We hire out sets of walking robots to schools, clubs and trade-fair stands. A set goes to a new group every few days. Children make it walk, dance and wave, load their own moves, and knock it over many times an hour. We need a tabletop humanoid robot with 17 servo axes that survives this and that our own staff can repair at a bench.

It works indoors, dry, at 10 to 30 °C, on laminate tables and hard floors. It must step, turn, squat, look round, point and wave so that a class can follow from across a room. It should show that it is on and warn before its battery is empty. One control must stop every drive, and lying on the floor must not work it. Anyone must be able to change the battery.

It has to work with what we own: two-cell balance chargers (7.4 V, three-way plug at 2.5 mm pitch), 2.4 GHz gamepads with their small receiver modules, and laptops with USB.

The maker assembles and tests in house, has a general metal and plastics workshop, and buys from casters, moulders, turners, press shops, sheet shops, printers, board assemblers and drive suppliers.

| Need | Target or limit |
|---|---|
| Yearly volume | 2,000 |
| Servo axes | 17 |
| Standing height | 450 mm at most |
| Width, arms down, and depth | 260 x 160 mm at most |
| Mass with battery | 2.2 kg at most |
| Supply | 7.4 V |
| Running time, lesson of moves and pauses | 0.4 h |
| Load hung on each hand, arm level | 100 g |
| Squat | knees bent 90°, and up again |
| Stepping | whole weight on one leg, both hands loaded |
| Battery change | no tools |
| Falls | from standing onto a hard floor, still works |

# The design

**One leg sets the drives**

The hardest moment is a step. The standing leg's hip must hold up the trunk and the other leg from one side. I estimate 1.1 kg for trunk, head and arms, and 0.44 kg for a leg, about 2.0 kg in all. With the hips 68 mm apart, the hip roll axis carries (1.1 kg x 34 mm + 0.44 kg x 68 mm) x 9.81 = 0.66 N m. The two loaded hands add 0.2 kg x 34 mm x 9.81 = 0.07. The free leg swings out by 8°, which moves its weight another 20 mm away and adds 0.09. That makes 0.82 N m.

A squat is milder. With the shins leaning 45°, the knees lie 57.5 mm x sin 45° = 41 mm ahead of the ankles. Even if all 2 kg stood above them, that is 0.80 N m for two knees, 0.40 each. A level arm with 100 g at the fingertip, 165 mm out, and its own 0.18 kg at about 56 mm asks 0.26 N m of the shoulder.

I choose one bought servo for fifteen axes: 40 x 20 x 40.5 mm, 1.67 N m at stall on 7.4 V, 375° a second. I count a third of stall, 0.55 N m, as its lasting torque. Squat and arm stay below that. A 1 N m servo, with 0.33, would not hold the squat.

The step would load this servo to 49 % of stall, 0.27 N m above its lasting torque. To hold the step as a lasting load, the same third asks for 3 x 0.82 = 2.46 N m at stall. Since the weights are estimates, I go higher: both hip rolls have a stronger servo of the same size, with 2.94 N m at stall, 0.98 lasting and 300° a second.

**Where the seventeen axes go**

Six axes a leg would let the robot turn on the spot, but would leave two for each arm once the head has one. With shoulder pitch and roll, such an arm can point, but cannot bend an elbow to wave. I give each leg five (hip roll and pitch, knee, ankle pitch and roll), each arm three, and the neck one. The price is that the robot turns by sliding its soles.

**A fork round fourteen joints**

A servo could carry its limb on the output disc alone. In the legs, 20 N at the middle of the joint, 23 mm from the spline, would then put 0.46 N m of bending into a fit 2.5 mm deep, many times over in falls. So a U bracket straddles the servo at fourteen joints, with the driven horn on one side and an idler disc on the other, 51.5 mm over both. The shoulder pitch joints and the neck hang on their horns alone, because a second support would need more frame inside the trunk and head.

Moulded limbs would need a separate tool for nearly every link. One U bracket in 2 mm aluminium 5052-H32 serves hips, knees, ankles, shoulders and elbows. Two of them back to back make a hip or an ankle, with axes 46 mm apart. At stall, the lower web sees 1,670 N mm / 53.5 mm = 31 N at each ear. Among the joints with the 1.67 N m servo the ankle is the worst place, since its bolts sit 10 mm off centre. There the weight adds 6 N at the far ear; over 27 mm to the centre hole, where 16 x 2 mm is left, that gives about 93 MPa, against a yield of about 190.

The stronger servo puts 2,940 N mm / 53.5 mm = 55 N on each ear below the hip roll, and the weight adds 9 N. Over 22 mm to the bolts, where 19 x 2 mm is left, that gives about 110 MPa. It also twists the web above. At a shear yield of about 110 MPa, that web gives way only at 110 x 19 x 2² / 2 = 4,180 N mm, but its surface yields from two thirds of that, 2,790, just below stall. Before release this bracket needs thicker sheet, or the hip roll a lower torque limit.

**From the soles to the crown**

A thigh or upper arm is two servos tail to tail between two link plates, 68.3 mm from axis to axis. They stand at 25° to each other. At the knee this turns the servo's tail away from the side to which the shin folds. The ankle servo sits in a bent holder, 57.5 mm below the knee.

The ankle roll axis is 18 mm up: the bracket's ear has a radius of 12 mm and clears the 2 mm sole by 4. The heights add up to 18 + 46 + 57.5 + 68.3 + 46 = 236 mm at the hip, 347.5 at the deck and 404 at the crown.

Each foot is 84 x 136 mm. Centred under its ankle, it would cross the robot's middle by 8 mm, so it sits 12.5 mm outward. That leaves 9 mm between the feet. Leaning both legs 8° moves the hips 218 mm x sin 8° = 30 mm sideways, which brings the weight over one sole.

**A trunk built on its servos**

Front and back plates, 38.5 mm apart, screw onto four servos and so need no frame of their own. The battery lies between them. Outside the back plate it would sit behind a screwed cover and push that cover some 13 mm behind the heels. Between the plates it slides out at the left flank once its strap is opened and its plug pulled.

White ABS shells with 2 mm walls cover chest and back, and two 1.5 mm halves enclose the neck servo. The stop switch sits in a well 7 mm deep, with the rocker 1.9 mm below the surface, so a flat floor cannot press it.

**28,000 brackets, 4,000 hands**

The U bracket (28,000 a year) and link plate (16,000) justify progressive dies. Feet, mounts, holders, hands, deck and trunk plates run at 2,000 to 4,000 and are laser cut. All but the flat deck are then bent at a 2 mm radius, and all sheet parts are powder coated. The coat takes up room, so forks that hold a servo have 0.4 mm of play before it and 0.28 after.

The four shells are injection moulded for their wells, ribs and clean outer faces. The walls have draft, and the notches in the rims of chest and back have sides leaning 5°, because the mould shuts on them.

**Current, stop and leads**

Fifteen servos at 2 A stall and two at 3 A draw 36 A, or 41 A from a full pack. I buy a two-cell 1,500 mAh pack good for 45 A and a 60 A connector pair. The controller feeds nine servos on one bank and eight on the other, each bank behind a 25 A fuse and a power transistor. The rocker switches both transistors, so a small switch stops everything. Each servo also has its own resettable fuse, so one chafed lead does not stop the robot. It holds 2 A: a hip roll draws about 1 A at its lasting torque, and the 3 A of a stall pass for the length of a stumble.

Two blue LEDs in the face show that it is on, and a loudspeaker warns of a low battery. The small sockets are of four different families, so no plug fits the wrong one.

Leads curl close round the servo, inside the web's sweep, and leave along its flank. Clips hold them at ankle pitch, hip pitch and elbow, ties hold each leg's bundle to its thigh, and loops behind the joints give them travel.

**Building and repairing**

1. Centre each servo. In limbs and trunk its horn, and its idler where it has one, follow once it is screwed in and before its bracket comes.
2. Build each leg from the foot up as a unit, and each arm from its upper two servos down to the hand.
3. Screw the hip servos, which are the stronger kind, and the shoulder servos to the front plate and close it with the back plate, which carries the controller.
4. Slide in the battery, then fit the legs, the shoulder brackets and the arms.
5. Fit the deck and head, plug in and tie the leads, and close the shells.

A limb comes off by the screws of one bracket, once the shells are off, its tie on the back plate is cut and its leads are unplugged.

**Against the brief**

| Target | Verdict |
|---|---|
| 2,000 a year | Processes suit it; not costed |
| 17 axes | Met: 5 + 5 + 3 + 3 + 1 |
| Height 450 mm | Met: 404 |
| 260 x 160 mm | Met: about 233 over the arm leads, 136 over the feet |
| 2.2 kg | Not shown yet: kits of this kind weigh about 1.75 kg, but I reckon with nearly 2.0, also for loads, which leaves only about 0.2 on estimated weights; the pieces' weights are to be added up, and the robot is to be weighed |
| 7.4 V, charger, gamepad, USB | Met for the first three: two-cell pack, three-way balance plug at 2.5 mm pitch, 2.4 GHz receiver module; the USB socket is planned, but must still be drawn on the controller |
| 0.4 h | To be tested: it allows 1.5 Ah / 0.4 h = 3.75 A on average, less the reserve kept when the controller stops the servos; hard walking at about 10 A empties the pack in 9 minutes |
| 100 g on each hand | Met for torque: 0.26 N m of 0.55; the shoulder horn's fit is to be tested |
| Squat to 90° | Met for torque: 0.40 N m; the knee bends 110° |
| One leg, hands loaded | Met for torque: 0.82 N m of 0.98 lasting at the hip roll |
| Turning | To be tested: the soles must slide |
| 10 to 30 °C | To be tested: how warm servos, controller and pack get in a lesson at 30 °C |
| Stop control | Met, but there are no brakes, so the robot sinks down |
| Battery change | Met: move the left arm aside, then plug, strap, pull |
| Falls | To be tested |

Other weak spots remain. A level, loaded arm puts about 0.33 N m of bending into the shoulder horn, which has no second support. This stays open: either the fit is worked out for that load and for falls, or the trunk gets a second support there. With 9 mm between the soles, the hip rolls can come in by only 2° together. The hands carry but cannot grip.

design.py (build123d, millimetres) builds the pieces and their assembly, and ends with product, the parts list, where each made piece names the folder of its shop programs. Its other words: bodies: what moves as one, the first standing still; joins: how the copies of a body hold; joints: a tree, each at 0 in the pose drawn; cables: drawn only; order: each copy with the way it comes from, and how far; show: about six seconds of the product at work; yearly: how many are made in a year; spec: the ratings, loads, sizes and flows of such a product; drives: what moves each axis; tools: tool points with their payload; balances: it walks, flies, swims or balances. Part 1 of 2:

FILE: design.py
"""Tabletop humanoid with 17 servo axes: bent aluminium brackets, moulded shells, a controller and a battery."""
from collections import defaultdict, namedtuple
from functools import cache
from math import cos, radians, sin, tan

from build123d import *


# ---- Sheet and fasteners
SHEET, BEND_R = 2, 2
SETBACK = SHEET + BEND_R
RELIEF = 2
SCREW_HOLE, BOLT_HOLE, PILOT, M3_HOLE = 2.2, 2.4, 1.6, 3.4
M2, M3 = 2, 3
CSK_D = 4.5

# ---- Servo: z is its axis, x runs along the case, and the origin lies midway between horn and idler
CASE_W, CASE_HEAD, CASE_TAIL, CASE_H = 20, 10, 30, 38.5
SPAN = 51.5  # over horn and idler, when the idler is screwed to its bracket
HORN_D, HORN_T, HORN_CIRCLE, HORN_GAP = 20, 4, 14, 2
BOSS_D, BOSS_H, RIDGE_W, RIDGE_END = 14, 2, 7.6, 14
CASE_FRONT = SPAN / 2 - HORN_T - HORN_GAP - BOSS_H
CASE_REAR = CASE_FRONT - CASE_H
CASE_SHIFT = (CASE_FRONT + CASE_REAR) / 2
CASE_SEAMS = (10.5, 27.5)  # from the rear face
SEAT_ROWS, SEAT_V = (14, 21, 28), 7
SEAT_HOLES = [(u, v) for u in SEAT_ROWS for v in (-SEAT_V, SEAT_V)] + [(SEAT_ROWS[2], 0)]
CASE_SCREW_L = 5  # the servo's own screw, whose head lies on the bare case
SEAT_START, SEAT_END, SEAT_NOTCH = 10.8, 31.5, 4.2  # a plate on the case keeps clear of idler and ridge
SPLINE_TEETH, SPLINE_D, SPLINE_ROOT, SPLINE_DEPTH = 25, 5.9, 5.4, 2.5  # 25T servo spline
SPLINE_GRIP = 0.01  # the horn is pushed on, so much tight on the diameter
SHAFT_SUNK = 6
PIVOT_D, PIVOT_L, IDLER_T, IDLER_WELL = 5, 2.8, 4, 2.4  # the well sinks the head of the screw that keeps the idler on
IDLER_FLOAT = 0.5  # the idler slides in so far while a U bracket goes over it: 0.38 of clearance after the coat
LEAD_IN, DISC_EDGE = 0.3, 0.5  # chamfers of bores, and of the rims that lead a bracket on
GROMMET_L, GROMMET_Z = 3, CASE_REAR + 5

# ---- Brackets
U_W, U_REACH, CENTRE_HOLE, GRID = 24, 23, 8, 10
U_LONG = SPAN + 2 * SHEET
WEB_HOLES = [(x * GRID / 2, y * GRID / 2) for x in (-1, 1) for y in (-1, 1)]
LINK_W, LINK_HALF, LINK_KINK = 21, 35, 12.5  # two servos, each LINK_HALF from the point and LINK_KINK off the chord
LINK_LONG = 2 * LINK_HALF * cos(radians(LINK_KINK))
LINK_R = 15
LINK_WAIST = LINK_R / cos(radians(LINK_KINK)) - LINK_R  # the blends move the waist so far into the bend
LINK_SCREWS = [(SEAT_ROWS[1], -SEAT_V), (SEAT_ROWS[1], SEAT_V), (SEAT_ROWS[2], 0)]
FORK_PLAY = 0.4  # of a case between two cheeks, 0.28 after the coat; it lies on the front cheek, and the screws draw in the rear one
HOLDER_REACH, HOLDER_LONG, HOLDER_SHIFT = 34.5, CASE_H + FORK_PLAY + 2 * SHEET, CASE_SHIFT - FORK_PLAY / 2
HOLDER_SCREWS = [(u, v) for u in SEAT_ROWS[:2] for v in (-SEAT_V, SEAT_V)]
MOUNT_BOLTS = [(u, y) for u in (16, 26) for y in (-11, 11)]
HAND_W, PALM_L, FINGER_L, FINGERTIP_L, FINGER_BEND = 50, 59.5, 20, 8, 45
THUMB_ROOT, THUMB_KNUCKLE, THUMB_POINT, THUMB_R = (19.5, 47.5), 8.6, (69, 35), 5.5
FOOT_W, FOOT_L, TOE_W, TOE_CUT = 84, 136, 42, 6.5
RIM_H, RIM_DIP, RIM_SLOPE = 10, 18, 12
RIM_LOW = 8  # the shortest flange that the brake holds
FOOT_HOLES, FOOT_SPARE = (32, 56.5), (20, -4)

# ---- Skeleton, from the floor up
LEG_X, LEG_Y = 34, CASE_SHIFT
FOOT_X, FOOT_Y = 46.5, -4
ANKLE_Y = LEG_Y + GRID
ANKLE_ROLL_Z = 18
ANKLE_Z = ANKLE_ROLL_Z + 2 * U_REACH
KNEE_Z = ANKLE_Z + HOLDER_REACH + U_REACH
HIP_PITCH_Z = KNEE_Z + LINK_LONG
HIP_Z = HIP_PITCH_Z + 2 * U_REACH
SHOULDER_X, SHOULDER_UP, SHOULDER_TILT = 75.3, 101.5, 8  # heights in the torso count from the hip roll axes
ARM_OUT, FOREARM_OUT = 18, 2.5
NECK_Y = 8

# ---- Torso
TORSO_HALF = CASE_H / 2 + SHEET
TORSO_TOP, WAIST_UP, TORSO_LOW = 109.7, 55, 13
DECK_Z = HIP_Z + TORSO_TOP + SHEET
DECK_W, DECK_SCREW = 89, (21, 13)
DECK_SCREWS = [(s * DECK_SCREW[0], s * DECK_SCREW[1]) for s in (-1, 1)]
TAB_W, TAB_L, NECK_NOTCH = 12, 13, 9
SHELL_SCREWS = [(s * x, y) for x, y in ((37, 105.5), (46.5, 17.5)) for s in (-1, 1)]
HIP_SCREWS = [(u, v) for u in SEAT_ROWS[::2] for v in (-SEAT_V, SEAT_V)]
GROMMET_AT, GROMMET_HOLE, GROMMET_BORE, GROMMET_LIP = (39, 56), 16, 12.5, 1.5  # way for the leads through the plates
TIES = {"leg": ((38, 26), 0), "arm": ((39, 96), 90)}  # where each limb's leads are tied to the back plate, and the tie's turn
TIE_W, TIE_T, TIE_LOOP, TIE_HOLE = 2.5, 1, 6, 3
BATTERY, BATTERY_UP, BAY_PLAY = (72, 34, 15), 35.5, 0.3
STOP_PAD = (16, 6, 1.5)  # foam between the pouch and each tab
STOP_W, STOP_H, STOP_WINDOW = 16, 11, 22  # tabs above and below the battery and at its right end; their windows clear the brake's die
STRAP_W, STRAP_T, PAD, PAD_T, PAD_X = 12, 1.2, (10, 28), 2, (-24, 15.5)
XT60, XT60_PITCH, XT60_GRIP, XT60_CUP = (15.7, 8.1, 16), 7.2, 8, 5  # XT60 battery connector
XT60_AT, POWER_GROMMET_X = (8, 36), -5.3  # the socket's rear end inside the back plate, and the way of its leads to the board

# ---- Leads: wire sizes over the insulation, and what holds them on the limbs
WIRE, THIN_WIRE, POWER_WIRE, WRAP = 1.3, 0.9, 3.5, 7.5  # 22, 28 and 14 AWG; the spiral wrap
CLIP, CLIP_GAP = (10, 8, 1), 1.5
LOOM_AT = (LINK_W / 2 + 4, 1.5)  # a leg's loom in its tie, from the point of the inner link plate: backward, and off its face

# ---- Shells: x across, y up from the hip roll axes, z away from the torso plate
WALL, DRAFT = 2, 2
CORNER_R, ROOT_R, SEAT_R = WALL / 2, 0.5, 0.3  # inside corners between walls, at the roots of ribs, and round a screw's head
SHUT_OFF = 5  # the sides of notches in a rim lean so far, since the mould's halves shut on them
SHELL_SIDE = [(45, 110.3), (53.3, 56)]
CHEST_CORNER, LOBE_START, LOBE_LOW, SKIRT_END = 11.3, (25, 6.3), -11, 13.6
TRAY_H, DOME_H = 12.5, 26.5
TRAY_EDGE, DOME_BLEND = 1.5, 1.5  # radii round the tray, and at the shield's foot
DOME_FOOT = [(0, 111.5), (18, 111.5), (33, 111.5), (41, 110.5), (44.2, 102), (43.4, 84), (41.6, 66), (38.6, 46), (34.6, 27), (30, 14), (24, 4), (14.5, -7), (0, -12)]
DOME_TOP = [(0, 92), (14, 92), (27, 92), (33, 91), (36, 86), (35.4, 77), (33.6, 64), (31.2, 51), (27.6, 38), (23.6, 29), (18.5, 23), (10.5, 19.2), (0, 18)]
DOME_STEPS = [(-0.03, -0.05), (0.2, 0.27), (0.4, 0.53), (0.6, 0.77), (0.75, 0.91), (0.88, 0.98), (1, 1)]  # share of the way in, and of the height
VENTS, VENT_W = [(5.3, 20.5, 43.5), (4.2, 17.3, 35.8), (3, 15.2, 28.1)], 3  # from x, to x, y
WELL_D, WELL_WALL = 4.4, 1.1
SPEAKER, SPEAKER_UP = (40, 20, 5), 36.5
RECEIVER, RECEIVER_AT = (30, 20, 7), (11, 73)
BACK_H, BACK_LOW = 41, 13.5
BACK_TOP = [(39, 109.4), (45.5, 56), (45.5, 14.5)]
BACK_WAYS = {"leg": (14, 18), "usb": (16, 17), "neck": (18, 20), "arm": (12, 18)}  # width and depth of the notches in the rim
NOTCH_REACH = 7  # of each notch's cut, to either side of the rim
SWITCH_WINDOW, SWITCH_UP = (19.2, 12.9), 70  # KCD1 rocker panel cut-out
SWITCH_WELL, SWITCH_SUNK, SWITCH_FLARE = (25, 19), 7, 15  # the rocker lies 1.9 below the back, so that the floor can't work it

# ---- Head: x across, y up from the deck, z forward from the seam
HEAD_WALL, HEAD_SEAM_Y, HEAD_HALF, HEAD_EDGE = 1.5, -6, 27.5, 3
HEAD_CROWN, HEAD_TEMPLE, HEAD_JAW, HEAD_CHEEK, HEAD_CHIN = 56.5, (22.2, 54.4), (18, 9), (13.5, 4.4), 1.7
FACE_R, CHIN_RISE, NAPE_RISE = 42, 4.7, 2.8
HEAD_SCREW_UP, HEAD_SCREW_LOW = (14, 47.5), (13.6, 20)
HEAD_SCREWS = [(s * x, y) for x, y in (HEAD_SCREW_UP, HEAD_SCREW_LOW) for s in (-1, 1)]
HEAD_BOSS, HEAD_BOSS_Z, HEAD_SCREW_L, HEAD_WELL = 4, 11, 10, 4.2
LIP_H, LIP_T, LIP_PLAY, LIP_LOW = 1.2, 0.7, 0.05, 7  # stepped seam, from the jaw over the crown
PRONG_X, PRONG_NOSE = (3.6, 11.4), 3.4  # two prongs of the back half are screwed on top of the neck servo
RIB, RIB_HOOK, PIN_DRAFT = 1, 4, 0.6
CRADLE_PLAY, CRADLE_FLARE = 0.1, 3  # round the neck servo, and the slope that leads it in
EYE_X, EYE_UP = 13.2, 35
EYE_D = 3.2  # the LEDs look through holes in the face
EYE_BOARD, EYE_BOARD_Z, EYE_LED_UP, EYE_SCREW_X = (32, 16), 18.4, 4, 6.5
EYE_SCREWS = [(s * EYE_SCREW_X, EYE_UP - EYE_LED_UP) for s in (1, -1)]
EYE_SOCKET = (EYE_X, -2.5)  # on the back of the board; its lead leaves the head straight behind it
EYE_WAY = (5.5, 7)  # in the back of the head; it passes that lead's JST PHR-2 plug, 4.5 x 5.8 over its flange

# ---- Controller, seen from its parts' side
PCB = 1.6
BOARD, BOARD_HOLES, BOARD_UP = (68, 80), (60, 72), 60
POST_LOW, POST_HIGH, POST_STUD = 8, 25, 6
PIN_PITCH, PIN_W, PIN_L, PIN_TAIL, PIN_HOLE = 2.54, 0.64, 7.5, 3.5, 1.2  # Molex KK 254 header and housing
HEADER_BASE, HEADER_WALL, SERVO_PLUG = (7.6, 5.8, 3.3), (5, 0.9, 11.7), (8.1, 4.8, 12.8)
CHANNELS = ["shoulder pitch", "shoulder roll", "elbow", "hip roll", "hip pitch", "knee", "ankle pitch", "ankle roll"]
BANK_X, BANK_TOP, HEADER_PITCH = 28.6, 28, 7
HEADERS = {name: (-s * BANK_X, BANK_TOP - k * HEADER_PITCH, s)  # x, y and the way from the ground pin to the signal pin
           for side, s, first in (("left", 1, "neck"), ("right", -1, "spare")) for k, name in enumerate([first, *[f"{side} {c}" for c in CHANNELS]])}
Socket = namedtuple("Socket", "x pins pitch hole long sides high mated")  # sides: of the shroud, from the row of pins
SOCKET_Y, SOCKET_WALL, SOCKET_FLOOR, SOCKET_KEY = 35, 0.5, 1.5, 1.2
SOCKETS = {  # each has a pitch of its own, so that no plug fits another's socket
    "receiver": Socket(17, 3, 1.5, 0.7, 6, (-2.2, 1.3), 4.5, 5.6),  # JST ZH
    "speaker": Socket(9, 2, 1.25, 0.5, 4.25, (-1.15, 2.05), 4.2, 5.7),  # Molex PicoBlade
    "eye": Socket(0, 2, 2, 0.75, 5.9, (-2.8, 1.7), 6, 8),  # JST PH
    "switch": Socket(-11, 2, 2.5, 1, 7.4, (-3.4, 2.35), 7, 9.8)}  # JST XH
POWER_AT, POWER_HOLE = (7.5, XT60_AT[1] - BOARD_UP), 3  # the XT60's leads are soldered in here

X, Y, Z = Vector(1, 0, 0), Vector(0, 1, 0), Vector(0, 0, 1)
LOW, MID, HIGH = Align.MIN, Align.CENTER, Align.MAX


def lean(side, angle):
    """Straight down, swung outward by the angle on that side."""
    return Vector(side * sin(radians(angle)), 0, -cos(radians(angle)))


def flank(down, out=0):
    """A point of the torso's sloping side, so far down from the shoulder pitch axis and out from the side's face."""
    along = out - U_REACH - SPAN / 2 + CASE_FRONT + SHEET
    p = Vector(SHOULDER_X, 0, SHOULDER_UP) + lean(1, 90 + SHOULDER_TILT) * along + lean(1, SHOULDER_TILT) * down
    return p.X, p.Z


def flank_at(height):
    return flank((flank(0)[1] - height) / cos(radians(SHOULDER_TILT)))


def both_sides(half):
    """The corners of a symmetric outline, counter-clockwise, from those of its right half listed top down."""
    return half[::-1] + [(-x, y) for x, y in half if x]


def corners(sketch, *points):
    return [sketch.vertices().sort_by_distance((*p, 0))[0] for p in points]


def bend(sheet, start, end, angle=90):
    """Adds a bend along an edge of the sheet that lies on this plane; the flange leaves to the left of start-end.
    Gives the flange's plane: x along the edge from its middle, y away from the bend."""
    a, b = sheet.from_local_coords((*start, 0)), sheet.from_local_coords((*end, 0))
    edge = Plane((a + b) / 2, b - a, sheet.z_dir)
    axis = Axis(edge.origin + edge.z_dir * SETBACK, edge.x_dir)
    with BuildSketch(Plane(edge.origin, edge.x_dir, -edge.y_dir)) as section:
        Rectangle((b - a).length, SHEET, align=(MID, LOW))
    revolve(section.sketch, axis, angle)
    normal = edge.z_dir * cos(radians(angle)) - edge.y_dir * sin(radians(angle))
    return Plane(axis.position - normal * SETBACK, edge.x_dir, normal)


def servo_seat(holes):
    """What a plate on the servo's face leaves open: the ridge and the screws."""
    with BuildSketch() as seat:
        SlotCenterToCenter(2 * RIDGE_END, 2 * SEAT_NOTCH)
        with Locations(holes):
            Circle(SCREW_HOLE / 2)
    return seat.sketch


def web_pattern():
    """The square of four bolts round a centre hole that joins brackets to each other or to a horn."""
    with BuildSketch() as pattern:
        Circle(CENTRE_HOLE / 2)
        with Locations(WEB_HOLES):
            Circle(BOLT_HOLE / 2)
    return pattern.sketch


# ---------------------------------------------------------------- Sheet pieces
def make_u_bracket():
    half, axis = U_LONG / 2 - SETBACK, U_REACH - SETBACK
    with BuildPart() as bracket:
        with BuildSketch():
            Rectangle(U_W, 2 * half)
            add(web_pattern(), mode=Mode.SUBTRACT)
            with GridLocations(GRID, 3 * GRID, 2, 2):
                Circle(BOLT_HOLE / 2, mode=Mode.SUBTRACT)
        extrude(amount=SHEET)
        for s in (1, -1):
            with BuildSketch(bend(Plane.XY, (-s * U_W / 2, s * half), (s * U_W / 2, s * half))):
                Rectangle(U_W, axis, align=(MID, LOW))
                with Locations((0, axis)):
                    Circle(U_W / 2)
                    Circle(CENTRE_HOLE / 2, mode=Mode.SUBTRACT)
                    with PolarLocations(HORN_CIRCLE / 2, 4):
                        Circle(SCREW_HOLE / 2, mode=Mode.SUBTRACT)
            extrude(amount=SHEET)
    return bracket.part


def make_link_plate():
    """Joins two servos tail to tail, as an upper arm or a thigh. The origin is the point where their centre lines meet."""
    way, across = Vector(cos(radians(LINK_KINK)), -sin(radians(LINK_KINK))), Vector(sin(radians(LINK_KINK)), cos(radians(LINK_KINK)))
    point, end = LINK_W / 2 / cos(radians(LINK_KINK)), way * (LINK_HALF - SEAT_START)
    tips = [tuple(end + across * s * LINK_W / 2)[:2] for s in (1, -1)]
    with BuildPart() as plate:
        with BuildSketch() as outline:
            Polygon(*both_sides([(0, point), *tips, (0, -point)]), align=None)
            fillet(corners(outline, (0, point), (0, -point)), LINK_R)
            fillet(corners(outline, *both_sides(tips)), 2)
            for s in (1, -1):
                with Locations(Location((s * way.X * LINK_HALF, way.Y * LINK_HALF), 90 + s * (90 - LINK_KINK))):
                    add(servo_seat(SEAT_HOLES), mode=Mode.SUBTRACT)
        extrude(amount=SHEET)
    return plate.part


def make_shin_holder():
    half, axis = HOLDER_LONG / 2 - SETBACK, HOLDER_REACH - SETBACK
    with BuildPart() as holder:
        with BuildSketch():
            Rectangle(U_W, 2 * half)
            with Locations((0, -HOLDER_SHIFT)):
                add(web_pattern(), mode=Mode.SUBTRACT)
        extrude(amount=SHEET)
        for s in (1, -1):
            with BuildSketch(bend(Plane.XY, (-s * U_W / 2, s * half), (s * U_W / 2, s * half))) as cheek:
                Rectangle(U_W, axis - SEAT_START, align=(MID, LOW))
                fillet(cheek.vertices().group_by(Axis.Y)[-1], 3)
                with Locations(Location((0, axis), -90)):
                    add(servo_seat(HOLDER_SCREWS), mode=Mode.SUBTRACT)
            extrude(amount=SHEET)
    return holder.part


def make_foot_mount():
    """x counts from the ankle roll axis."""
    half, axis = HOLDER_LONG / 2 - SETBACK, ANKLE_ROLL_Z - SHEET - SETBACK
    middle, long, lug = (SEAT_START + SEAT_END) / 2, SEAT_END - SEAT_START, SEAT_END - SEAT_ROWS[2]
    with BuildPart() as mount:
        with BuildSketch():
            with Locations((middle, 0)):
                Rectangle(long, 2 * half)
            with Locations(MOUNT_BOLTS):
                Circle(BOLT_HOLE / 2, mode=Mode.SUBTRACT)
        extrude(amount=SHEET)
        for s in (1, -1):
            with BuildSketch(bend(Plane.XY, (middle - s * long / 2, s * half), (middle + s * long / 2, s * half))) as cheek:
                Rectangle(long, axis - SEAT_NOTCH, align=(MID, LOW))
                with Locations((s * (SEAT_ROWS[2] - middle), axis)):
                    Rectangle(2 * lug, axis, align=(MID, HIGH))
                    Circle(lug)
                fillet(corners(cheek, *[(s * (u - middle), axis - SEAT_NOTCH) for u in (SEAT_START, SEAT_ROWS[2] - lug)]), 2)
                with Locations([(s * (u - middle), axis + v) for u, v in SEAT_HOLES if v <= 0]):
                    Circle(SCREW_HOLE / 2, mode=Mode.SUBTRACT)
            extrude(amount=SHEET)
    return mount.part


FOOT_BOLTS = [(LEG_X + u - FOOT_X, ANKLE_Y - HOLDER_SHIFT + y - FOOT_Y) for u, y in MOUNT_BOLTS]


@cache
def make_left_foot():
    half, long = FOOT_W / 2 - SETBACK, FOOT_L / 2 - TOE_CUT
    high, low = RIM_H - SETBACK, RIM_LOW - SETBACK
    with BuildPart() as foot:
        with BuildSketch() as sole:
            Polygon(*both_sides([(TOE_W / 2, FOOT_L / 2), (half, long), (half, -long), (TOE_W / 2, -FOOT_L / 2)]), align=None)
            fillet([v for v in sole.vertices() if abs(v.Y) > long + 1], 6)
            with GridLocations(2 * FOOT_HOLES[0], 2 * FOOT_HOLES[1], 2, 2):
                Circle(BOLT_HOLE / 2, mode=Mode.SUBTRACT)
            with Locations(FOOT_SPARE):
                Circle(BOLT_HOLE / 2, mode=Mode.SUBTRACT)
        extrude(amount=SHEET)
        for s in (1, -1):
            with BuildSketch(bend(Plane.XY, (s * half, s * long), (s * half, -s * long))) as rim:
                Polygon(*both_sides([(RIM_DIP - 2, low), (RIM_DIP + 2, high), (long - RIM_SLOPE, high), (long, low), (long, 0)]), align=None)
                fillet([v for v in rim.vertices() if v.Y > 0], 2)
            extrude(amount=SHEET)
        with Locations(Plane.XY.rotated((180, 0, 0))):
            with Locations([(x, -y) for x, y in FOOT_BOLTS]):
                CounterSinkHole(BOLT_HOLE / 2, CSK_D / 2, SHEET, 90)
    return foot.part


def make_right_foot():
    with BuildPart() as foot:
        add(mirror(make_left_foot(), Plane.YZ, mode=Mode.PRIVATE))
    return foot.part


def make_hand():
    """The back of the hand lies on z = 0, the wrist on x = 0. Both hands are alike."""
    half, knee = HAND_W / 2, SETBACK * tan(radians(FINGER_BEND / 2))
    root, middle = THUMB_ROOT[1] - THUMB_ROOT[0], sum(THUMB_ROOT) / 2
    with BuildPart() as hand:
        with BuildSketch():
            with Locations((SETBACK, 0)):
                Rectangle(PALM_L - knee - SETBACK, HAND_W, align=(LOW, MID))
            with Locations((middle, half), (middle, -half)):
                Rectangle(root, 2 * SETBACK, mode=Mode.SUBTRACT)
                with GridLocations(root + RELIEF, 0, 2, 1):
                    SlotCenterToCenter(2 * SETBACK + 1, RELIEF, 90, mode=Mode.SUBTRACT)
        extrude(amount=SHEET)
        with BuildSketch(bend(Plane.XY, (SETBACK, -half), (SETBACK, half))) as wrist:
            Rectangle(HAND_W, U_W - SETBACK, align=(MID, LOW))
            fillet(wrist.vertices().group_by(Axis.Y)[-1], 3)
            with Locations((0, U_W / 2 - SETBACK)):
                with Locations(WEB_HOLES):
                    Circle(M2 / 2, mode=Mode.SUBTRACT)
        extrude(amount=SHEET)
        for s in (1, -1):
            shape = [(THUMB_ROOT[0], SETBACK), (THUMB_ROOT[1], SETBACK), THUMB_POINT, (THUMB_ROOT[0], THUMB_KNUCKLE)]
            shape = [(s * (x - middle), h - SETBACK) for x, h in shape]
            with BuildSketch(bend(Plane.XY, (middle - s * root / 2, s * (half - SETBACK)), (middle + s * root / 2, s * (half - SETBACK)))) as thumb:
                Polygon(*shape[::s], align=None)
                fillet(corners(thumb, *shape[2:]), THUMB_R)
            extrude(amount=SHEET)
        fingers = bend(Plane.XY, (PALM_L - knee, half), (PALM_L - knee, -half), FINGER_BEND)
        with BuildSketch(fingers):
            Rectangle(HAND_W, FINGER_L - 2 * knee, align=(MID, LOW))
        extrude(amount=SHEET)
        with BuildSketch(bend(fingers, (-half, FINGER_L - 2 * knee), (half, FINGER_L - 2 * knee), FINGER_BEND)) as tip:
            Rectangle(HAND_W, FINGERTIP_L - knee, align=(MID, LOW))
            fillet(tip.vertices().group_by(Axis.Y)[-1], 2)
        extrude(amount=SHEET)
    return hand.part


POSTS = [(x * BOARD_HOLES[0] / 2, BOARD_UP + y * BOARD_HOLES[1] / 2) for x in (-1, 1) for y in (-1, 1)]


def torso_frame(openings):
    """What front and back plate share. The outer face lies on z = 0."""
    hip, tab, waist = LEG_X - SEAT_START, DECK_SCREW[0], flank_at(WAIST_UP)
    side = [flank_at(TORSO_TOP), waist, (waist[0], TORSO_LOW), (hip, SEAT_START), (hip, -LINK_W / 2)]
    notch = [(tab - TAB_W / 2, TORSO_TOP - NECK_NOTCH), (tab - TAB_W / 2, TORSO_TOP - SETBACK), (tab + TAB_W / 2, TORSO_TOP - SETBACK), (tab + TAB_W / 2, TORSO_TOP)]
    long, mid = SEAT_END - SEAT_START, (SEAT_START + SEAT_END) / 2
    with BuildPart() as plate:
        with BuildSketch() as face:
            Polygon(*both_sides(notch + side), align=None)
            fillet(corners(face, *both_sides([notch[0], *side])), 2)
            for s in (1, -1):
                with Locations(Location((s * flank(mid)[0], flank(mid)[1]), s * SHOULDER_TILT)):
                    Rectangle(2 * SETBACK, long, mode=Mode.SUBTRACT)
                    with GridLocations(0, long + RELIEF, 1, 2):
                        SlotCenterToCenter(2 * SETBACK + 1, RELIEF, mode=Mode.SUBTRACT)
                with Locations((s * (tab + TAB_W / 2 + RELIEF / 2), TORSO_TOP)):
                    SlotCenterToCenter(2 * SETBACK + 1, RELIEF, 90, mode=Mode.SUBTRACT)
                with Locations(Location((s * LEG_X, 0), 90 + s * 90)):
                    add(servo_seat(SEAT_HOLES), mode=Mode.SUBTRACT)
            add(openings, mode=Mode.SUBTRACT)
        extrude(amount=SHEET)
        for s in (1, -1):
            ends = [(s * x, y) for x, y in (flank(SEAT_START, -SETBACK), flank(SEAT_END, -SETBACK))]
            with BuildSketch(bend(Plane.XY, *ends[::s])) as cheek:
                Rectangle(long, TORSO_HALF - SETBACK - SEAT_NOTCH, align=(MID, LOW))
                fillet(cheek.vertices().group_by(Axis.Y)[-1], 2)
                with Locations([(s * (u - mid), TORSO_HALF - SETBACK - SEAT_V) for u in SEAT_ROWS]):
                    Circle(BOLT_HOLE / 2, mode=Mode.SUBTRACT)
            extrude(amount=SHEET)
            with BuildSketch(bend(Plane.XY, (s * tab - TAB_W / 2, TORSO_TOP - SETBACK), (s * tab + TAB_W / 2, TORSO_TOP - SETBACK))) as lug:
                Rectangle(TAB_W, TAB_L - SETBACK, align=(MID, LOW))
                fillet(lug.vertices().group_by(Axis.Y)[-1], 2)
                with Locations((0, TORSO_HALF - DECK_SCREW[1] - SETBACK)):
                    Circle(M2 / 2, mode=Mode.SUBTRACT)
            extrude(amount=SHEET)
    return plate.part


BAY_END, BAY_SIDE = BATTERY[0] / 2 + STRAP_T, BATTERY[1] / 2 + BAY_PLAY
STOPS = [Location((0, BATTERY_UP), turn) * Location((far, 0)) for turn, far in ((0, BAY_END), (90, BAY_SIDE), (-90, BAY_SIDE))]


def make_torso_plate():
    """The front plate. Three tabs, lanced from under the battery, make its bay; the bay is open toward -x, the robot's left"""
    behind = STOP_PAD[2] + SETBACK
    roots = [stop * Location((behind, 0)) for stop in STOPS]
    with BuildSketch() as openings:
        with Locations((0, BATTERY_UP)):
            RectangleRounded(STOP_W + 2 * RELIEF, 2 * (BAY_SIDE + behind + RELIEF), 0.9)
        with Locations((BAY_END + behind + RELIEF, BATTERY_UP)):
            RectangleRounded(STOP_WINDOW, STOP_W + 2 * RELIEF, 0.9, align=(HIGH, MID))
        with Locations(roots):
            Rectangle(2 * RELIEF, STOP_W, align=(LOW, MID), mode=Mode.SUBTRACT)
        with Locations((-(BATTERY[0] + STRAP_T) / 2, BATTERY_UP)):
            SlotOverall(STRAP_W + 4, STRAP_T + 1, 90)
        with Locations(GROMMET_AT):
            Circle(GROMMET_HOLE / 2)
        with Locations(SHELL_SCREWS):
            Circle(M2 / 2)
    with BuildPart() as plate:
        add(torso_frame(openings.sketch))
        for root in roots:
            with BuildSketch(bend(Plane(root), (0, -STOP_W / 2), (0, STOP_W / 2))) as stop:
                Rectangle(STOP_W, STOP_H - SETBACK, align=(MID, LOW))
                fillet(stop.vertices().group_by(Axis.Y)[-1], 2)
            extrude(amount=SHEET)
    return plate.part


BACK_GROMMETS = [(s * GROMMET_AT[0], GROMMET_AT[1]) for s in (1, -1)] + [(POWER_GROMMET_X, XT60_AT[1])]


def make_back_plate():
    """Carries the controller, the battery's socket and the ties of the leads"""
    with BuildSketch() as openings:
        with Locations(BACK_GROMMETS):
            Circle(GROMMET_HOLE / 2)
        with Locations([Location((s * x, y), turn) for (x, y), turn in TIES.values() for s in (1, -1)]):
            with GridLocations(TIE_LOOP + TIE_T, 0, 2, 1):
                Circle(TIE_HOLE / 2)
        with Locations((XT60_AT[0] + XT60[2] / 2, XT60_AT[1])):
            with GridLocations(0, XT60[0] + TIE_T, 1, 2):
                Circle(TIE_HOLE / 2)
        with Locations(POSTS):
            Circle(M3_HOLE / 2)
    with BuildPart() as plate:
        add(torso_frame(openings.sketch))
    return plate.part


def make_deck():
    with BuildPart() as deck:
        with BuildSketch():
            RectangleRounded(DECK_W, 2 * TORSO_HALF, 2)
            with Locations((0, NECK_Y)):
                add(web_pattern(), mode=Mode.SUBTRACT)
            with GridLocations(2 * DECK_SCREW[0], 2 * DECK_SCREW[1], 2, 2):
                Circle(BOLT_HOLE / 2, mode=Mode.SUBTRACT)
        extrude(amount=SHEET)
    return deck.part


# ---------------------------------------------------------------- Moulded pieces
def vents():
    with BuildSketch() as slots:
        for start, end, y in VENTS:
            with Locations([(s * (start + end) / 2, y) for s in (1, -1)]):
                SlotOverall(end - start, VENT_W)
    return slots.sketch


def chest_outline(inset):
    """The hollow's outline runs out past the skirt's lower ends."""
    side = [*SHELL_SIDE, (SHELL_SIDE[1][0], CHEST_CORNER - 1.5 * inset)]
    with BuildSketch() as outline:
        with BuildLine():
            Polyline(LOBE_START, *both_sides(side), (-LOBE_START[0], LOBE_START[1]))
            ThreePointArc((-LOBE_START[0], LOBE_START[1]), (0, LOBE_LOW), LOBE_START)
        make_face()
        if inset:
            offset(amount=-inset, kind=Kind.INTERSECTION)
        fillet(corners(outline, *both_sides(side[::2])), 3 - inset / 2)
        fillet(corners(outline, *both_sides(side[1:2])), 20 - inset)
        fillet(corners(outline, *both_sides([LOBE_START])), CORNER_R + inset)
    return outline.sketch


def dome_contours(inset):
    """Level outlines of the shield that swells from the chest, each drawn in and lowered by the inset."""
    foot, top = ([Vector(p) for p in both_sides(half)] for half in (DOME_FOOT, DOME_TOP))
    run = [0]
    for a, b in zip(foot, foot[1:] + foot[:1]):
        run.append(run[-1] + (b - a).length)
    contours, rise = [], DOME_H - TRAY_H
    for way, height in DOME_STEPS:
        brow = way * abs(way)  # the upper edge rises steeply and rolls over
        ring = [Vector(a.X + (b.X - a.X) * way, a.Y + (b.Y - a.Y) * (brow if a.Y > b.Y else way)) for a, b in zip(foot, top)]
        inward = [Z.cross(b - a).normalized() for a, b in zip(ring[-1:] + ring, ring[1:] + ring[:1])]
        level = Z * (TRAY_H + rise * height - inset)
        points = [p + n * inset * 0.6 * (1 - way) + level for p, n in zip(ring, inward)]
        contours.append(Face(Wire(Edge.make_spline(points, periodic=True, parameters=run))))
    return contours


def chest_body(inset):
    """A flat tray with the shield blended into it, both trimmed to the chest's outline and rounded into the skirt."""
    with BuildPart() as body:
        Box(300, 300, TRAY_H - inset, align=(MID, MID, LOW))
        loft(dome_contours(inset))
        fillet(body.faces().filter_by(Plane.XY).sort_by(Axis.Z)[1].inner_wires()[0].edges(), DOME_BLEND + inset)
        extrude(chest_outline(inset), DOME_H + 1, taper=DRAFT, mode=Mode.INTERSECT)
        skirt = body.faces().filter_by(lambda face: face.bounding_box().min.Z < 1)
        fillet(skirt.edges().filter_by(lambda edge: edge.bounding_box().min.Z > 1), CORNER_R if inset else TRAY_EDGE)
    return body.part


@cache
def chest_skin():
    return chest_body(0)


@cache
def chest_room():
    """The hollow of the chest, round its screw wells and the loudspeaker's ribs"""
    with BuildPart() as room:
        add(chest_body(WALL))
        with BuildSketch():
            with Locations(SHELL_SCREWS):
                Circle(WELL_D / 2 + WELL_WALL)
            with Locations([(x, y) for x, y in SHELL_SCREWS if y > WAIST_UP]):
                Rectangle(WELL_D + 2 * WELL_WALL, WELL_D, align=(MID, LOW))
        extrude(amount=DOME_H, taper=-1, mode=Mode.SUBTRACT)
        with BuildSketch(Plane.XY.offset(DOME_H - WALL - 2.5)):
            with Locations([(0, SPEAKER_UP + s * (SPEAKER[1] / 2 + 0.8)) for s in (1, -1)]):
                Rectangle(14, 1.2)
        extrude(amount=3, taper=-1, mode=Mode.SUBTRACT)
    return room.part


def chest_holes():
    with BuildPart() as holes:
        extrude(Plane.XY.offset(DOME_H - WALL - 0.5) * vents(), WALL + 1)
        with BuildSketch(Plane.XY.offset(WALL)):
            with Locations(SHELL_SCREWS):
                Circle(WELL_D / 2)
        extrude(amount=DOME_H - WALL, taper=-1)
        with Locations(SHELL_SCREWS):
            Cylinder(BOLT_HOLE / 2, WALL, align=(MID, MID, LOW))
    return holes.part


def chest_notches(out=1):
    """The skirt stops above the hip brackets. The cut runs so far out past the shell."""
    high = TRAY_H - WALL
    root = (SKIRT_END - high * tan(radians(SHUT_OFF)), high)
    with BuildPart() as notch:
        with BuildSketch(Plane.YZ):
            Polygon((LOBE_LOW - out, 0), (SKIRT_END, 0), root, (LOBE_LOW - out, high), align=None)
        extrude(amount=SHELL_SIDE[1][0] + out, both=True)
    return notch.part


def make_chest_shell():
    with BuildPart() as shell:
        add(chest_skin())
        add([chest_room(), chest_notches(), chest_holes()], mode=Mode.SUBTRACT)
    return shell.part


def back_body(inset):
    rim = [*SHELL_SIDE, (SHELL_SIDE[1][0], BACK_LOW)]
    with BuildPart() as body:
        for half, height in ((rim, 0), (BACK_TOP, BACK_H)):
            with BuildSketch(Plane.XY.offset(height)) as outline:
                Polygon(*both_sides(half), align=None)
                if inset:
                    offset(amount=-inset, kind=Kind.INTERSECTION)
                fillet(corners(outline, *both_sides(half[1:2])), 60 - inset)
                fillet(corners(outline, *both_sides(half[::2])), 7 - inset)
        loft(ruled=True)
        if inset:
            split(bisect_by=Plane.XY.offset(BACK_H - inset), keep=Keep.BOTTOM)
        fillet(body.edges().group_by(Axis.Z)[-1], 5 - inset)
    return body.part


POST_TOP = POST_LOW + PCB + POST_HIGH


def switch_well(wall):
    """The well that guards the rocker, or with its wall round it"""
    with BuildPart() as well:
        with BuildSketch(Plane.XY.offset(BACK_H - SWITCH_SUNK - wall)):
            with Locations((0, SWITCH_UP)):
                RectangleRounded(*[side + 1.5 * wall for side in SWITCH_WELL], 3 + 0.75 * wall)
        extrude(amount=SWITCH_SUNK + wall + 1, taper=-SWITCH_FLARE)
        fillet(well.edges().group_by(Axis.Z)[0], 0.8 + wall)
    return well.part


@cache
def back_skin():
    with BuildPart() as skin:
        add(back_body(0))
        add(switch_well(0), mode=Mode.SUBTRACT)
        fillet(skin.faces().sort_by(Axis.Z)[-1].inner_wires().edges(), CORNER_R + WALL)
    return skin.part


@cache
def back_room():
    """The hollow of the back shell, round the switch's well and the four seats on the standoffs"""
    with BuildPart() as room:
        add(back_body(WALL))
        add(switch_well(WALL), mode=Mode.SUBTRACT)
        fillet(room.faces().sort_by(Axis.Z)[-1].inner_wires().edges(), CORNER_R)
        with BuildSketch(Plane.XY.offset(POST_TOP)):
            with Locations(POSTS):
                Circle(4.7)
        extrude(amount=BACK_H - POST_TOP, taper=-DRAFT, mode=Mode.SUBTRACT)
        fillet(room.edges(Select.NEW), CORNER_R)
    return room.part


def back_holes():
    """Vents, screw seats and the switch's window"""
    with BuildPart() as holes:
        with BuildSketch(Plane.XY.offset(BACK_H - WALL - 0.5)):
            with Locations((0, 8)):
                add(vents())
        extrude(amount=WALL + 1)
        with BuildSketch(Plane.XY.offset(BACK_H - SWITCH_SUNK - WALL)):
            with Locations((0, SWITCH_UP)):
                Rectangle(*SWITCH_WINDOW)
        extrude(amount=WALL + 1)
        with BuildSketch(Plane.XY.offset(POST_TOP + WALL)):
            with Locations(POSTS):
                Circle(3.2)
        extrude(amount=BACK_H - POST_TOP, taper=-DRAFT)
        fillet(holes.faces(Select.LAST).group_by(Axis.Z)[0].edges(), SEAT_R)
        with Locations([(x, y, POST_TOP) for x, y in POSTS]):
            Cylinder(M3_HOLE / 2, WALL, align=(MID, MID, LOW))
    return holes.part


def back_notches(out=NOTCH_REACH):
    """Ways for the leads of legs, head and arms, and for the USB plug. The cuts run so far out past the rim"""
    leg, up = TIES["leg"][0][0], TIES["arm"][0][1]
    ways = [("usb", (0, BACK_LOW, 0), -Y), ("neck", (0, TORSO_TOP, 0), Y)]
    ways += [way for s in (1, -1) for way in (("leg", (s * leg, BACK_LOW, 0), -Y), ("arm", (s * flank_at(up)[0], up, 0), X * s))]
    with BuildPart() as notches:
        for name, at, outward in ways:
            with BuildSketch(Plane(at, Z.cross(outward), outward).offset(-NOTCH_REACH)) as notch:
                Trapezoid(*BACK_WAYS[name], 90 - SHUT_OFF, align=(MID, LOW))
                fillet(notch.vertices().group_by(Axis.Y)[-1], 3)
            extrude(amount=NOTCH_REACH + out)
    return notches.part


def make_back_shell():
    with BuildPart() as shell:
        add(back_skin())
        add([back_room(), back_notches(), back_holes()], mode=Mode.SUBTRACT)
    return shell.part


def head_outline(z, rise, inset):
    """The head's outline at z: drawn in by the draft, its underside lifted by the rise."""
    draft = abs(z) * tan(radians(DRAFT))
    temple, crown = (HEAD_TEMPLE[0] - draft, HEAD_TEMPLE[1] - draft), (0, HEAD_CROWN - draft)
    jaw = (HEAD_JAW[0] - draft + rise * (HEAD_TEMPLE[0] - HEAD_JAW[0]) / (HEAD_TEMPLE[1] - HEAD_JAW[1]), HEAD_JAW[1] + rise)
    half = [temple, jaw, (HEAD_CHEEK[0], HEAD_CHEEK[1] + rise), (0, HEAD_CHIN + rise)]
    with BuildSketch(Plane.XY.offset(z)) as outline:
        with BuildLine():
            Polyline(*half, *[(-x, y) for x, y in half[-2::-1]])
            ThreePointArc((-temple[0], temple[1]), crown, temple)
        make_face()
        if inset:
            offset(amount=-inset, kind=Kind.INTERSECTION)
        fillet(corners(outline, *both_sides(half[2:])), 8 - inset)
        fillet(corners(outline, *both_sides(half[:2])), HEAD_EDGE - inset)
    return outline.sketch


@cache
def head_body(way, inset):
    """The face (way 1), bowed from cheek to cheek, or the flat back of the head (way -1)."""
    with BuildPart() as body:
        loft([head_outline(0, 0, inset), head_outline(way * (HEAD_HALF + 0.5), CHIN_RISE if way > 0 else NAPE_RISE, inset)], ruled=True)
        if way > 0:
            with Locations((0, HEAD_CROWN / 2, HEAD_HALF - FACE_R)):
                Cylinder(FACE_R - inset, 2 * HEAD_CROWN, rotation=(90, 0, 0), mode=Mode.INTERSECT)
        else:
            split(bisect_by=Plane.XY.offset(inset - HEAD_HALF), keep=Keep.TOP)
        fillet(body.faces().sort_by(Axis.Z)[-1 if way > 0 else 0].edges(), 2.2 - inset)
    return body.part


NECK_LOW = SPAN / 2 - CASE_FRONT  # the neck servo's case, in the head
NECK_Z = HEAD_SEAM_Y - NECK_Y
NECK_TOP = NECK_LOW + CASE_H
NECK_SCREWS = [(SEAT_ROWS[1], v) for v in (-SEAT_V, SEAT_V)]


def seam_step(play):
    """All that lies inside the outer face of the lip, which is led in by its slope; with play, the rebate that takes it"""
    high, inset = LIP_H + 4 * play, HEAD_WALL - LIP_T - play
    with BuildPart() as step:
        loft([head_outline(0, 0, inset), head_outline(high, CHIN_RISE * high / HEAD_HALF, inset + 0.05)], ruled=True)
        split(bisect_by=Plane.XZ.offset(4 * play - LIP_LOW), keep=Keep.BOTTOM)
    return step.part


def head_cradle(way):
    """The ribs that cradle the neck servo. The face's are blended into its screw bosses; the back half's stop the case"""
    end = NECK_Z + (CASE_TAIL + 2 * CRADLE_PLAY if way > 0 else -CASE_HEAD)
    low, start = (NECK_LOW - CRADLE_PLAY, HEAD_BOSS_Z) if way > 0 else (0, end + RIB_HOOK)
    with BuildPart() as cradle:
        with BuildSketch(Plane.XY.offset(start)) as ribs:
            with Locations((-6, 0), (6, 0)):
                Rectangle(RIB, HEAD_SCREW_LOW[1], align=(MID, LOW))
            with Locations((0, HEAD_SCREW_LOW[1])):
                Rectangle(2 * HEAD_TEMPLE[0], RIB)
            with Locations((0, NECK_TOP - 1)):
                Rectangle(RIB, 14, align=(MID, LOW))
            if way > 0:
                with Locations(HEAD_SCREWS):
                    Circle(HEAD_BOSS / 2)
                fillet([v for v in ribs.vertices() if abs(v.Y - HEAD_SCREW_LOW[1]) < RIB and abs(v.X) < HEAD_JAW[0]], CORNER_R)
        extrude(amount=way * HEAD_HALF - start, taper=-PIN_DRAFT)
        with BuildSketch(Plane.XY.offset(end)):
            with Locations((0, low)):
                Rectangle(CASE_W + 2 * CRADLE_PLAY, NECK_TOP + CRADLE_PLAY - low, align=(MID, LOW))
        extrude(amount=start - end - way, taper=-CRADLE_FLARE, mode=Mode.SUBTRACT)
    return cradle.part


@cache
def head_room(way):
    """The hollow of one half, round its ribs and bosses"""
    with BuildPart() as room:
        add(head_body(way, HEAD_WALL))
        add(head_cradle(way), mode=Mode.SUBTRACT)
        if way > 0:
            fillet([e for e in room.edges(Select.NEW) if e.center().Z > HEAD_BOSS_Z + 0.1], ROOT_R)
            with BuildSketch(Plane.XY.offset(EYE_BOARD_Z + PCB)):
                with Locations(EYE_SCREWS):
                    Circle(HEAD_BOSS / 2)
            extrude(amount=HEAD_HALF - EYE_BOARD_Z - PCB, taper=-PIN_DRAFT, mode=Mode.SUBTRACT)
            fillet(room.edges(Select.NEW), ROOT_R)
            add(seam_step(LIP_PLAY))
            for spots, z, deep in ((HEAD_SCREWS, HEAD_BOSS_Z, 12.2), (EYE_SCREWS, EYE_BOARD_Z + PCB, 5.2)):
                with BuildSketch(Plane.XY.offset(z)):
                    with Locations(spots):
                        Circle(PILOT / 2 + 0.03)
                extrude(amount=deep, taper=PIN_DRAFT)
        else:
            with BuildSketch():
                with Locations([(s * HEAD_TEMPLE[0], HEAD_SCREW_LOW[1]) for s in (1, -1)]):
                    Rectangle(2 * (HEAD_TEMPLE[0] - HEAD_SCREW_LOW[0]), HEAD_WELL + RIB)
            extrude(amount=-HEAD_HALF, taper=-PIN_DRAFT, mode=Mode.SUBTRACT)
    return room.part


@cache
def head_back_spigots():
    """What reaches over the seam: the lip, four hollow posts that meet the face's bosses, and two slotted prongs on the neck servo"""
    root, screw = HEAD_WALL / 2 - HEAD_HALF, NECK_Z + NECK_SCREWS[0][0]
    with BuildPart() as spigots:
        add(seam_step(0))
        extrude(head_outline(0, 0, HEAD_WALL), LIP_H, dir=Z, mode=Mode.SUBTRACT)
        with BuildSketch(Plane.XY.offset(HEAD_BOSS_Z)):
            with Locations(HEAD_SCREWS):
                Circle(HEAD_WELL / 2 + RIB)
        extrude(amount=root - HEAD_BOSS_Z, taper=-PIN_DRAFT)
        add([prong(root, screw, s) for s in (1, -1)])
    return spigots.part


def prong(root, screw, s):
    """Its root lies on the neck servo; the screw draws its tip down by the draft, 0.3"""
    rise = (screw + PRONG_NOSE - NECK_Z + CASE_HEAD) * tan(radians(PIN_DRAFT))
    with BuildPart() as part:
        with BuildSketch(Plane.XY.offset(screw + PRONG_NOSE)):
            with Locations((s * sum(PRONG_X) / 2, NECK_TOP + rise)):
                Rectangle(PRONG_X[1] - PRONG_X[0], HEAD_WALL - rise, align=(MID, LOW))
        extrude(amount=root - screw - PRONG_NOSE, taper=-PIN_DRAFT)
        with BuildSketch(Plane.XZ.offset(-NECK_TOP)):
            with Locations((s * SEAT_V, screw + PRONG_NOSE)):
                SlotCenterToCenter(2 * PRONG_NOSE, SCREW_HOLE, 90)
        extrude(amount=-2 * HEAD_WALL, mode=Mode.SUBTRACT)
    return part.part


def head_back_holes():
    """Screw wells and the ways for the leads"""
    with BuildPart() as holes:
        with BuildSketch(Plane.XY.offset(HEAD_BOSS_Z - WALL)):
            with Locations(HEAD_SCREWS):
                Circle(HEAD_WELL / 2)
        extrude(amount=-HEAD_BOSS_Z - HEAD_HALF, taper=-PIN_DRAFT)
        with Locations([(x, y, HEAD_BOSS_Z) for x, y in HEAD_SCREWS]):
            Cylinder(BOLT_HOLE / 2, WALL, align=(MID, MID, HIGH))
        with BuildSketch(Plane.XY.offset(-HEAD_HALF - 0.5)):
            with Locations((0, SPAN / 2 - GROMMET_Z - 0.5)):
                RectangleRounded(9.5, 7, 1)
            with Locations((EYE_SOCKET[0], EYE_UP - EYE_LED_UP + EYE_SOCKET[1])):
                RectangleRounded(*EYE_WAY, 1)
        extrude(amount=HEAD_WALL + 1)
    return holes.part


def head_back_notches():
    """Room for the neck's horn"""
    with BuildPart() as notch:
        with BuildSketch(Plane.XZ.offset(-NECK_LOW + 0.5)):
            with Locations((0, NECK_Z)):
                Circle(HORN_D / 2 + 0.6)
            Polygon((HORN_D / 2 + 0.6, NECK_Z), (HORN_D / 2 + 1.4, 0), (-HORN_D / 2 - 1.4, 0), (-HORN_D / 2 - 0.6, NECK_Z), align=None)
        extrude(amount=NECK_LOW)
    return notch.part


def head_front_holes():
    with BuildPart() as holes:
        with Locations([(s * EYE_X, EYE_UP, HEAD_HALF) for s in (1, -1)]):
            Cylinder(EYE_D / 2, 5, align=(MID, MID, HIGH))
    return holes.part


def make_head_front():
    with BuildPart() as half:
        add(head_body(1, 0))
        add([head_room(1), head_front_holes()], mode=Mode.SUBTRACT)
    return half.part


def make_head_back():
    with BuildPart() as half:
        add(head_body(-1, 0))
        add([head_room(-1), head_back_notches()], mode=Mode.SUBTRACT)
        add(head_back_spigots())
        add(head_back_holes(), mode=Mode.SUBTRACT)
    return half.part


# ---------------------------------------------------------------- Circuit boards, bare
def make_controller():
    with BuildPart() as board:
        with BuildSketch():
            RectangleRounded(*BOARD, 3)
            with GridLocations(*BOARD_HOLES, 2, 2):
                Circle(1.6, mode=Mode.SUBTRACT)
            with Locations([(x, y) for x, y, _ in HEADERS.values()]):
                with GridLocations(PIN_PITCH, 0, 3, 1):
                    Circle(PIN_HOLE / 2, mode=Mode.SUBTRACT)
            for socket in SOCKETS.values():
                with Locations((socket.x, SOCKET_Y)):
                    with GridLocations(socket.pitch, 0, socket.pins, 1):
                        Circle(socket.hole / 2, mode=Mode.SUBTRACT)
            with Locations(POWER_AT):
                with GridLocations(0, XT60_PITCH, 1, 2):
                    Circle(POWER_HOLE / 2, mode=Mode.SUBTRACT)
        extrude(amount=PCB)
    return board.part


def make_eye_board():
    with BuildPart() as board:
        with BuildSketch():
            RectangleRounded(*EYE_BOARD, 1.5)
            with GridLocations(2 * EYE_SCREW_X, 0, 2, 1):
                Circle(SCREW_HOLE / 2, mode=Mode.SUBTRACT)
            with Locations((0, EYE_LED_UP)):
                with GridLocations(2 * EYE_X, PIN_PITCH, 2, 2):
                    Circle(0.45, mode=Mode.SUBTRACT)
            with Locations(EYE_SOCKET):
                with GridLocations(0, SOCKETS["eye"].pitch, 1, 2):
                    Circle(SOCKETS["eye"].hole / 2, mode=Mode.SUBTRACT)
        extrude(amount=PCB)
    return board.part

# ---------------------------------------------------------------- Bought pieces
def make_servo_case():
    """Double-shaft robot servo, 40 x 20 x 40.5. Motor, gears, ball bearings, potentiometer and driver are inside."""
    middle, long = (CASE_TAIL - CASE_HEAD) / 2, CASE_HEAD + CASE_TAIL
    with BuildPart() as case:
        with BuildSketch(Plane.XY.offset(CASE_REAR)):
            with Locations((middle, 0)):
                RectangleRounded(long, CASE_W, 1.2)
        extrude(amount=CASE_H)
        chamfer(case.edges().group_by(Axis.Z)[0] + case.edges().group_by(Axis.Z)[-1], 0.4)
        with BuildSketch(Plane.XZ):
            Polygon((-CASE_HEAD, CASE_FRONT - 2.5), (2.5 - CASE_HEAD, CASE_FRONT), (-CASE_HEAD, CASE_FRONT), align=None)
        extrude(amount=CASE_W, both=True, mode=Mode.SUBTRACT)
        with BuildSketch(*[Plane.XY.offset(CASE_REAR + z) for z in CASE_SEAMS]):
            with Locations((middle, 0)):
                Rectangle(long + 1, CASE_W + 1)
                RectangleRounded(long - 0.4, CASE_W - 0.4, 1, mode=Mode.SUBTRACT)
        extrude(amount=0.3, mode=Mode.SUBTRACT)
        with BuildSketch(Plane.XY.offset(CASE_FRONT)):
            Circle(BOSS_D / 2)
            with Locations((RIDGE_END / 2, 0)):
                SlotCenterToCenter(RIDGE_END, RIDGE_W)
        extrude(amount=BOSS_H)
        with Locations((0, 0, CASE_REAR)):
            Cylinder(PIVOT_D / 2, PIVOT_L, align=(MID, MID, HIGH))
        with BuildSketch(Plane((-CASE_HEAD, 0, GROMMET_Z), Y, -X)):
            RectangleRounded(4.6, 5.6, 1.5)
        extrude(amount=GROMMET_L, taper=7)
        with Locations((0, 0, CASE_FRONT + BOSS_H)):
            Hole(SPLINE_D / 2 + 0.05, SHAFT_SUNK)
        with Locations((0, 0, CASE_REAR - PIVOT_L)):
            Cylinder(M3 / 2, 7.5, align=(MID, MID, LOW), mode=Mode.SUBTRACT)
        with Locations([(u, v, z) for u, v in SEAT_HOLES for z in (CASE_FRONT, CASE_REAR)]):
            Cylinder(PILOT / 2, 11, mode=Mode.SUBTRACT)
    return case.part


OUTPUT_END = SPAN / 2 - HORN_T + SPLINE_DEPTH


def spline(grip=0.0):
    with BuildSketch() as teeth:
        Polygon(*[Vector(((SPLINE_ROOT if k % 2 else SPLINE_D) - grip) / 2, 0).rotate(Axis.Z, k * 180 / SPLINE_TEETH) for k in range(2 * SPLINE_TEETH)], align=None)
    return teeth.sketch


def make_servo_output():
    with BuildPart() as shaft:
        with Locations((0, 0, CASE_FRONT + BOSS_H - SHAFT_SUNK)):
            Cylinder(SPLINE_D / 2, SHAFT_SUNK + 0.5, align=(MID, MID, LOW))
        extrude(Plane.XY.offset(OUTPUT_END) * spline(), CASE_FRONT + BOSS_H + 0.5 - OUTPUT_END)
        with Locations((0, 0, OUTPUT_END)):
            Hole(M3 / 2, 7)
    return shaft.part


def make_strong_servo_case():
    """The hip rolls' servo is stronger, in a case of the same shape."""
    return make_servo_case()


def make_strong_servo_output():
    return make_servo_output()


HORN_HOLES = [(HORN_CIRCLE / 2 * cos(radians(a)), HORN_CIRCLE / 2 * sin(radians(a))) for a in range(0, 360, 90)]


def make_horn():
    """The servo's aluminium disc. The face that takes the bracket lies on z = 0, the spline socket opens upward."""
    with BuildPart() as horn:
        with BuildSketch():
            Circle(HORN_D / 2)
        extrude(amount=HORN_T)
        chamfer(horn.edges().filter_by(GeomType.CIRCLE), DISC_EDGE)
        Hole(M3_HOLE / 2)
        with Locations(HORN_HOLES):
            Hole(M2 / 2)
        extrude(Plane.XY.offset(HORN_T) * spline(SPLINE_GRIP), -SPLINE_DEPTH, mode=Mode.SUBTRACT)
        with Locations((0, 0, HORN_T)):
            Cone(SPLINE_ROOT / 2, SPLINE_D / 2 + 0.1, LEAD_IN, align=(MID, MID, HIGH), mode=Mode.SUBTRACT)
    return horn.part


def make_idler():
    """Runs on the servo's rear pivot. The face that takes the bracket lies on z = 0."""
    bore, well, hub, rim, high = PIVOT_D / 2 + 0.05, 3.2, 4, HORN_D / 2, SPAN / 2 + CASE_REAR - IDLER_FLOAT
    with BuildPart() as idler:
        with BuildSketch(Plane.XZ) as profile:
            Polygon((well, 0), (rim, 0), (rim, IDLER_T), (hub, IDLER_T), (hub, high), (bore, high), (bore, IDLER_WELL), (well, IDLER_WELL), align=None)
            chamfer(corners(profile, (rim, 0)), DISC_EDGE)
            chamfer(corners(profile, (bore, high)), LEAD_IN)
        revolve(axis=Axis.Z)
        with Locations(HORN_HOLES):
            Hole(PILOT / 2)
    return idler.part


def screw(d, long, head_d, rim, head_h, crown_d, tip_d, tip_l, socket=0):
    """A pan or button head on z = 0, with a cross recess or a hexagon socket."""
    with BuildPart() as part:
        with BuildSketch(Plane.XZ):
            with BuildLine():
                Polyline((crown_d / 2, head_h), (0, head_h), (0, -long), (tip_d / 2, -long), (d / 2, tip_l - long), (d / 2, 0), (head_d / 2, 0), (head_d / 2, rim))
                RadiusArc((head_d / 2, rim), (crown_d / 2, head_h), -1.4 * (head_h - rim) - 0.6 * socket)
            make_face()
        revolve(axis=Axis.Z)
        with BuildSketch(Plane.XY.offset(head_h)):
            if socket:
                RegularPolygon(socket / 2, 6, major_radius=False)
            else:
                Rectangle(2, 0.5)
                Rectangle(0.5, 2)
        extrude(amount=-1, mode=Mode.SUBTRACT)
    return part.part


def make_tapping_screw(long=6):
    return screw(M2, long, 3.8, 0.85, 1.66, 2.6, 0.4, 1.6)


def make_case_screw():
    return make_tapping_screw(CASE_SCREW_L)


def make_head_screw():
    return make_tapping_screw(HEAD_SCREW_L)


def make_bolt(long=6):
    return screw(M2, long, 4, 0.7, 1.6, 2.4, 1.5, 0.24)


def make_plate_screw():
    return make_bolt(5)


def make_centre_screw():
    return screw(M3, 6, 5.7, 0.25, 1.65, 2.5, 2.3, 0.36, socket=2)


def make_sole_screw():
    with BuildPart() as part:
        with BuildSketch(Plane.XZ):
            Polygon((0, 0), (0, -6), (0.8, -6), (M2 / 2, -5.8), (M2 / 2, -1.24), (2.24, 0), align=None)
        revolve(axis=Axis.Z)
        with BuildSketch():
            RegularPolygon(0.65, 6, major_radius=False)
        extrude(amount=-0.9, mode=Mode.SUBTRACT)
    return part.part


def hex_nut(d, flats, high):
    with BuildPart() as nut:
        with BuildSketch():
            RegularPolygon(flats / 2, 6, major_radius=False)
            Circle(d / 2, mode=Mode.SUBTRACT)
        extrude(amount=high)
    return nut.part


def make_nut():
    return hex_nut(M2, 4, 1.6)


def make_standoff_nut():
    return hex_nut(M3, 5.5, 2.4)


def standoff(long):
    with BuildPart() as post:
        with BuildSketch():
            RegularPolygon(2.5, 6, major_radius=False)
        extrude(amount=long)
        Cylinder(M3 / 2, POST_STUD, align=(MID, MID, HIGH))
        with Locations((0, 0, long)):
            Hole(M3 / 2, POST_STUD)
    return post.part


def make_board_standoff():
    return standoff(POST_LOW)


def make_shell_standoff():
    return standoff(POST_HIGH)


def pins(size):
    with BuildSketch() as row:
        with GridLocations(PIN_PITCH, 0, 3, 1):
            Rectangle(size, size)
    return row.sketch


def make_header():
    """The wall on one side keys the plug and locks it by friction."""
    with BuildPart() as header:
        Box(*HEADER_BASE, align=(MID, MID, LOW))
        with Locations((0, -HEADER_BASE[1] / 2)):
            Box(*HEADER_WALL, align=(MID, LOW, LOW))
        extrude(Plane.XY.offset(-PIN_TAIL) * pins(PIN_W), PIN_TAIL + HEADER_BASE[2] + PIN_L)
        chamfer(header.edges().filter_by_position(Axis.Z, HEADER_BASE[2] + PIN_L - 0.1, HEADER_BASE[2] + PIN_L + 0.1), 0.15)
    return header.part


def make_plug():
    """Two ribs straddle the header's wall. The contacts grip the pins; each wire comes down its own cavity to them."""
    with BuildPart() as plug:
        with BuildSketch():
            with Locations((0, HEADER_WALL[1] + 0.05 - HEADER_BASE[1] / 2)):
                Rectangle(*SERVO_PLUG[:2], align=(MID, LOW))
                with GridLocations(HEADER_WALL[0] + 1.2, 0, 2, 1):
                    Rectangle(0.8, 1.6)
        extrude(amount=SERVO_PLUG[2])
        extrude(pins(PIN_W - 0.02), PIN_L, mode=Mode.SUBTRACT)
        extrude(Plane.XY.offset(PIN_L - 1) * pins(1.8), SERVO_PLUG[2], mode=Mode.SUBTRACT)
    return plug.part


def socket_room(socket, play):
    """The inside of a shroud, with the slot in its near wall that keys the plug."""
    near, far = socket.sides
    with BuildSketch() as room:
        with Locations((0, (near + far) / 2)):
            Rectangle(socket.long - 2 * (SOCKET_WALL + play), far - near - 2 * (SOCKET_WALL + play))
        with Locations((0, near)):
            Rectangle(SOCKET_KEY - 2 * play, 2 * SOCKET_WALL, align=(MID, LOW))
    return room.sketch


def socket_row(socket, d):
    with BuildSketch() as row:
        with GridLocations(socket.pitch, 0, socket.pins, 1):
            Circle(d / 2)
    return row.sketch


def shroud(socket):
    with BuildPart() as part:
        with Locations((0, socket.sides[0])):
            Box(socket.long, socket.sides[1] - socket.sides[0], socket.high, align=(MID, LOW, LOW))
        extrude(Plane.XY.offset(SOCKET_FLOOR) * socket_room(socket, 0), socket.high, mode=Mode.SUBTRACT)
        extrude(Plane.XY.offset(-3) * socket_row(socket, socket.hole - 0.2), socket.high + 2)
    return part.part


def housing(socket):
    """The plug of a shroud; its contacts grip the pins."""
    with BuildPart() as part:
        extrude(Plane.XY.offset(SOCKET_FLOOR) * socket_room(socket, 0.05), socket.mated - SOCKET_FLOOR)
        extrude(socket_row(socket, socket.hole - 0.22), socket.high - 1, mode=Mode.SUBTRACT)
        extrude(Plane.XY.offset(socket.high - 1.2) * socket_row(socket, THIN_WIRE + 0.1), socket.mated, mode=Mode.SUBTRACT)
    return part.part


def make_receiver_socket():
    return shroud(SOCKETS["receiver"])


def make_receiver_plug():
    return housing(SOCKETS["receiver"])


def make_speaker_socket():
    return shroud(SOCKETS["speaker"])
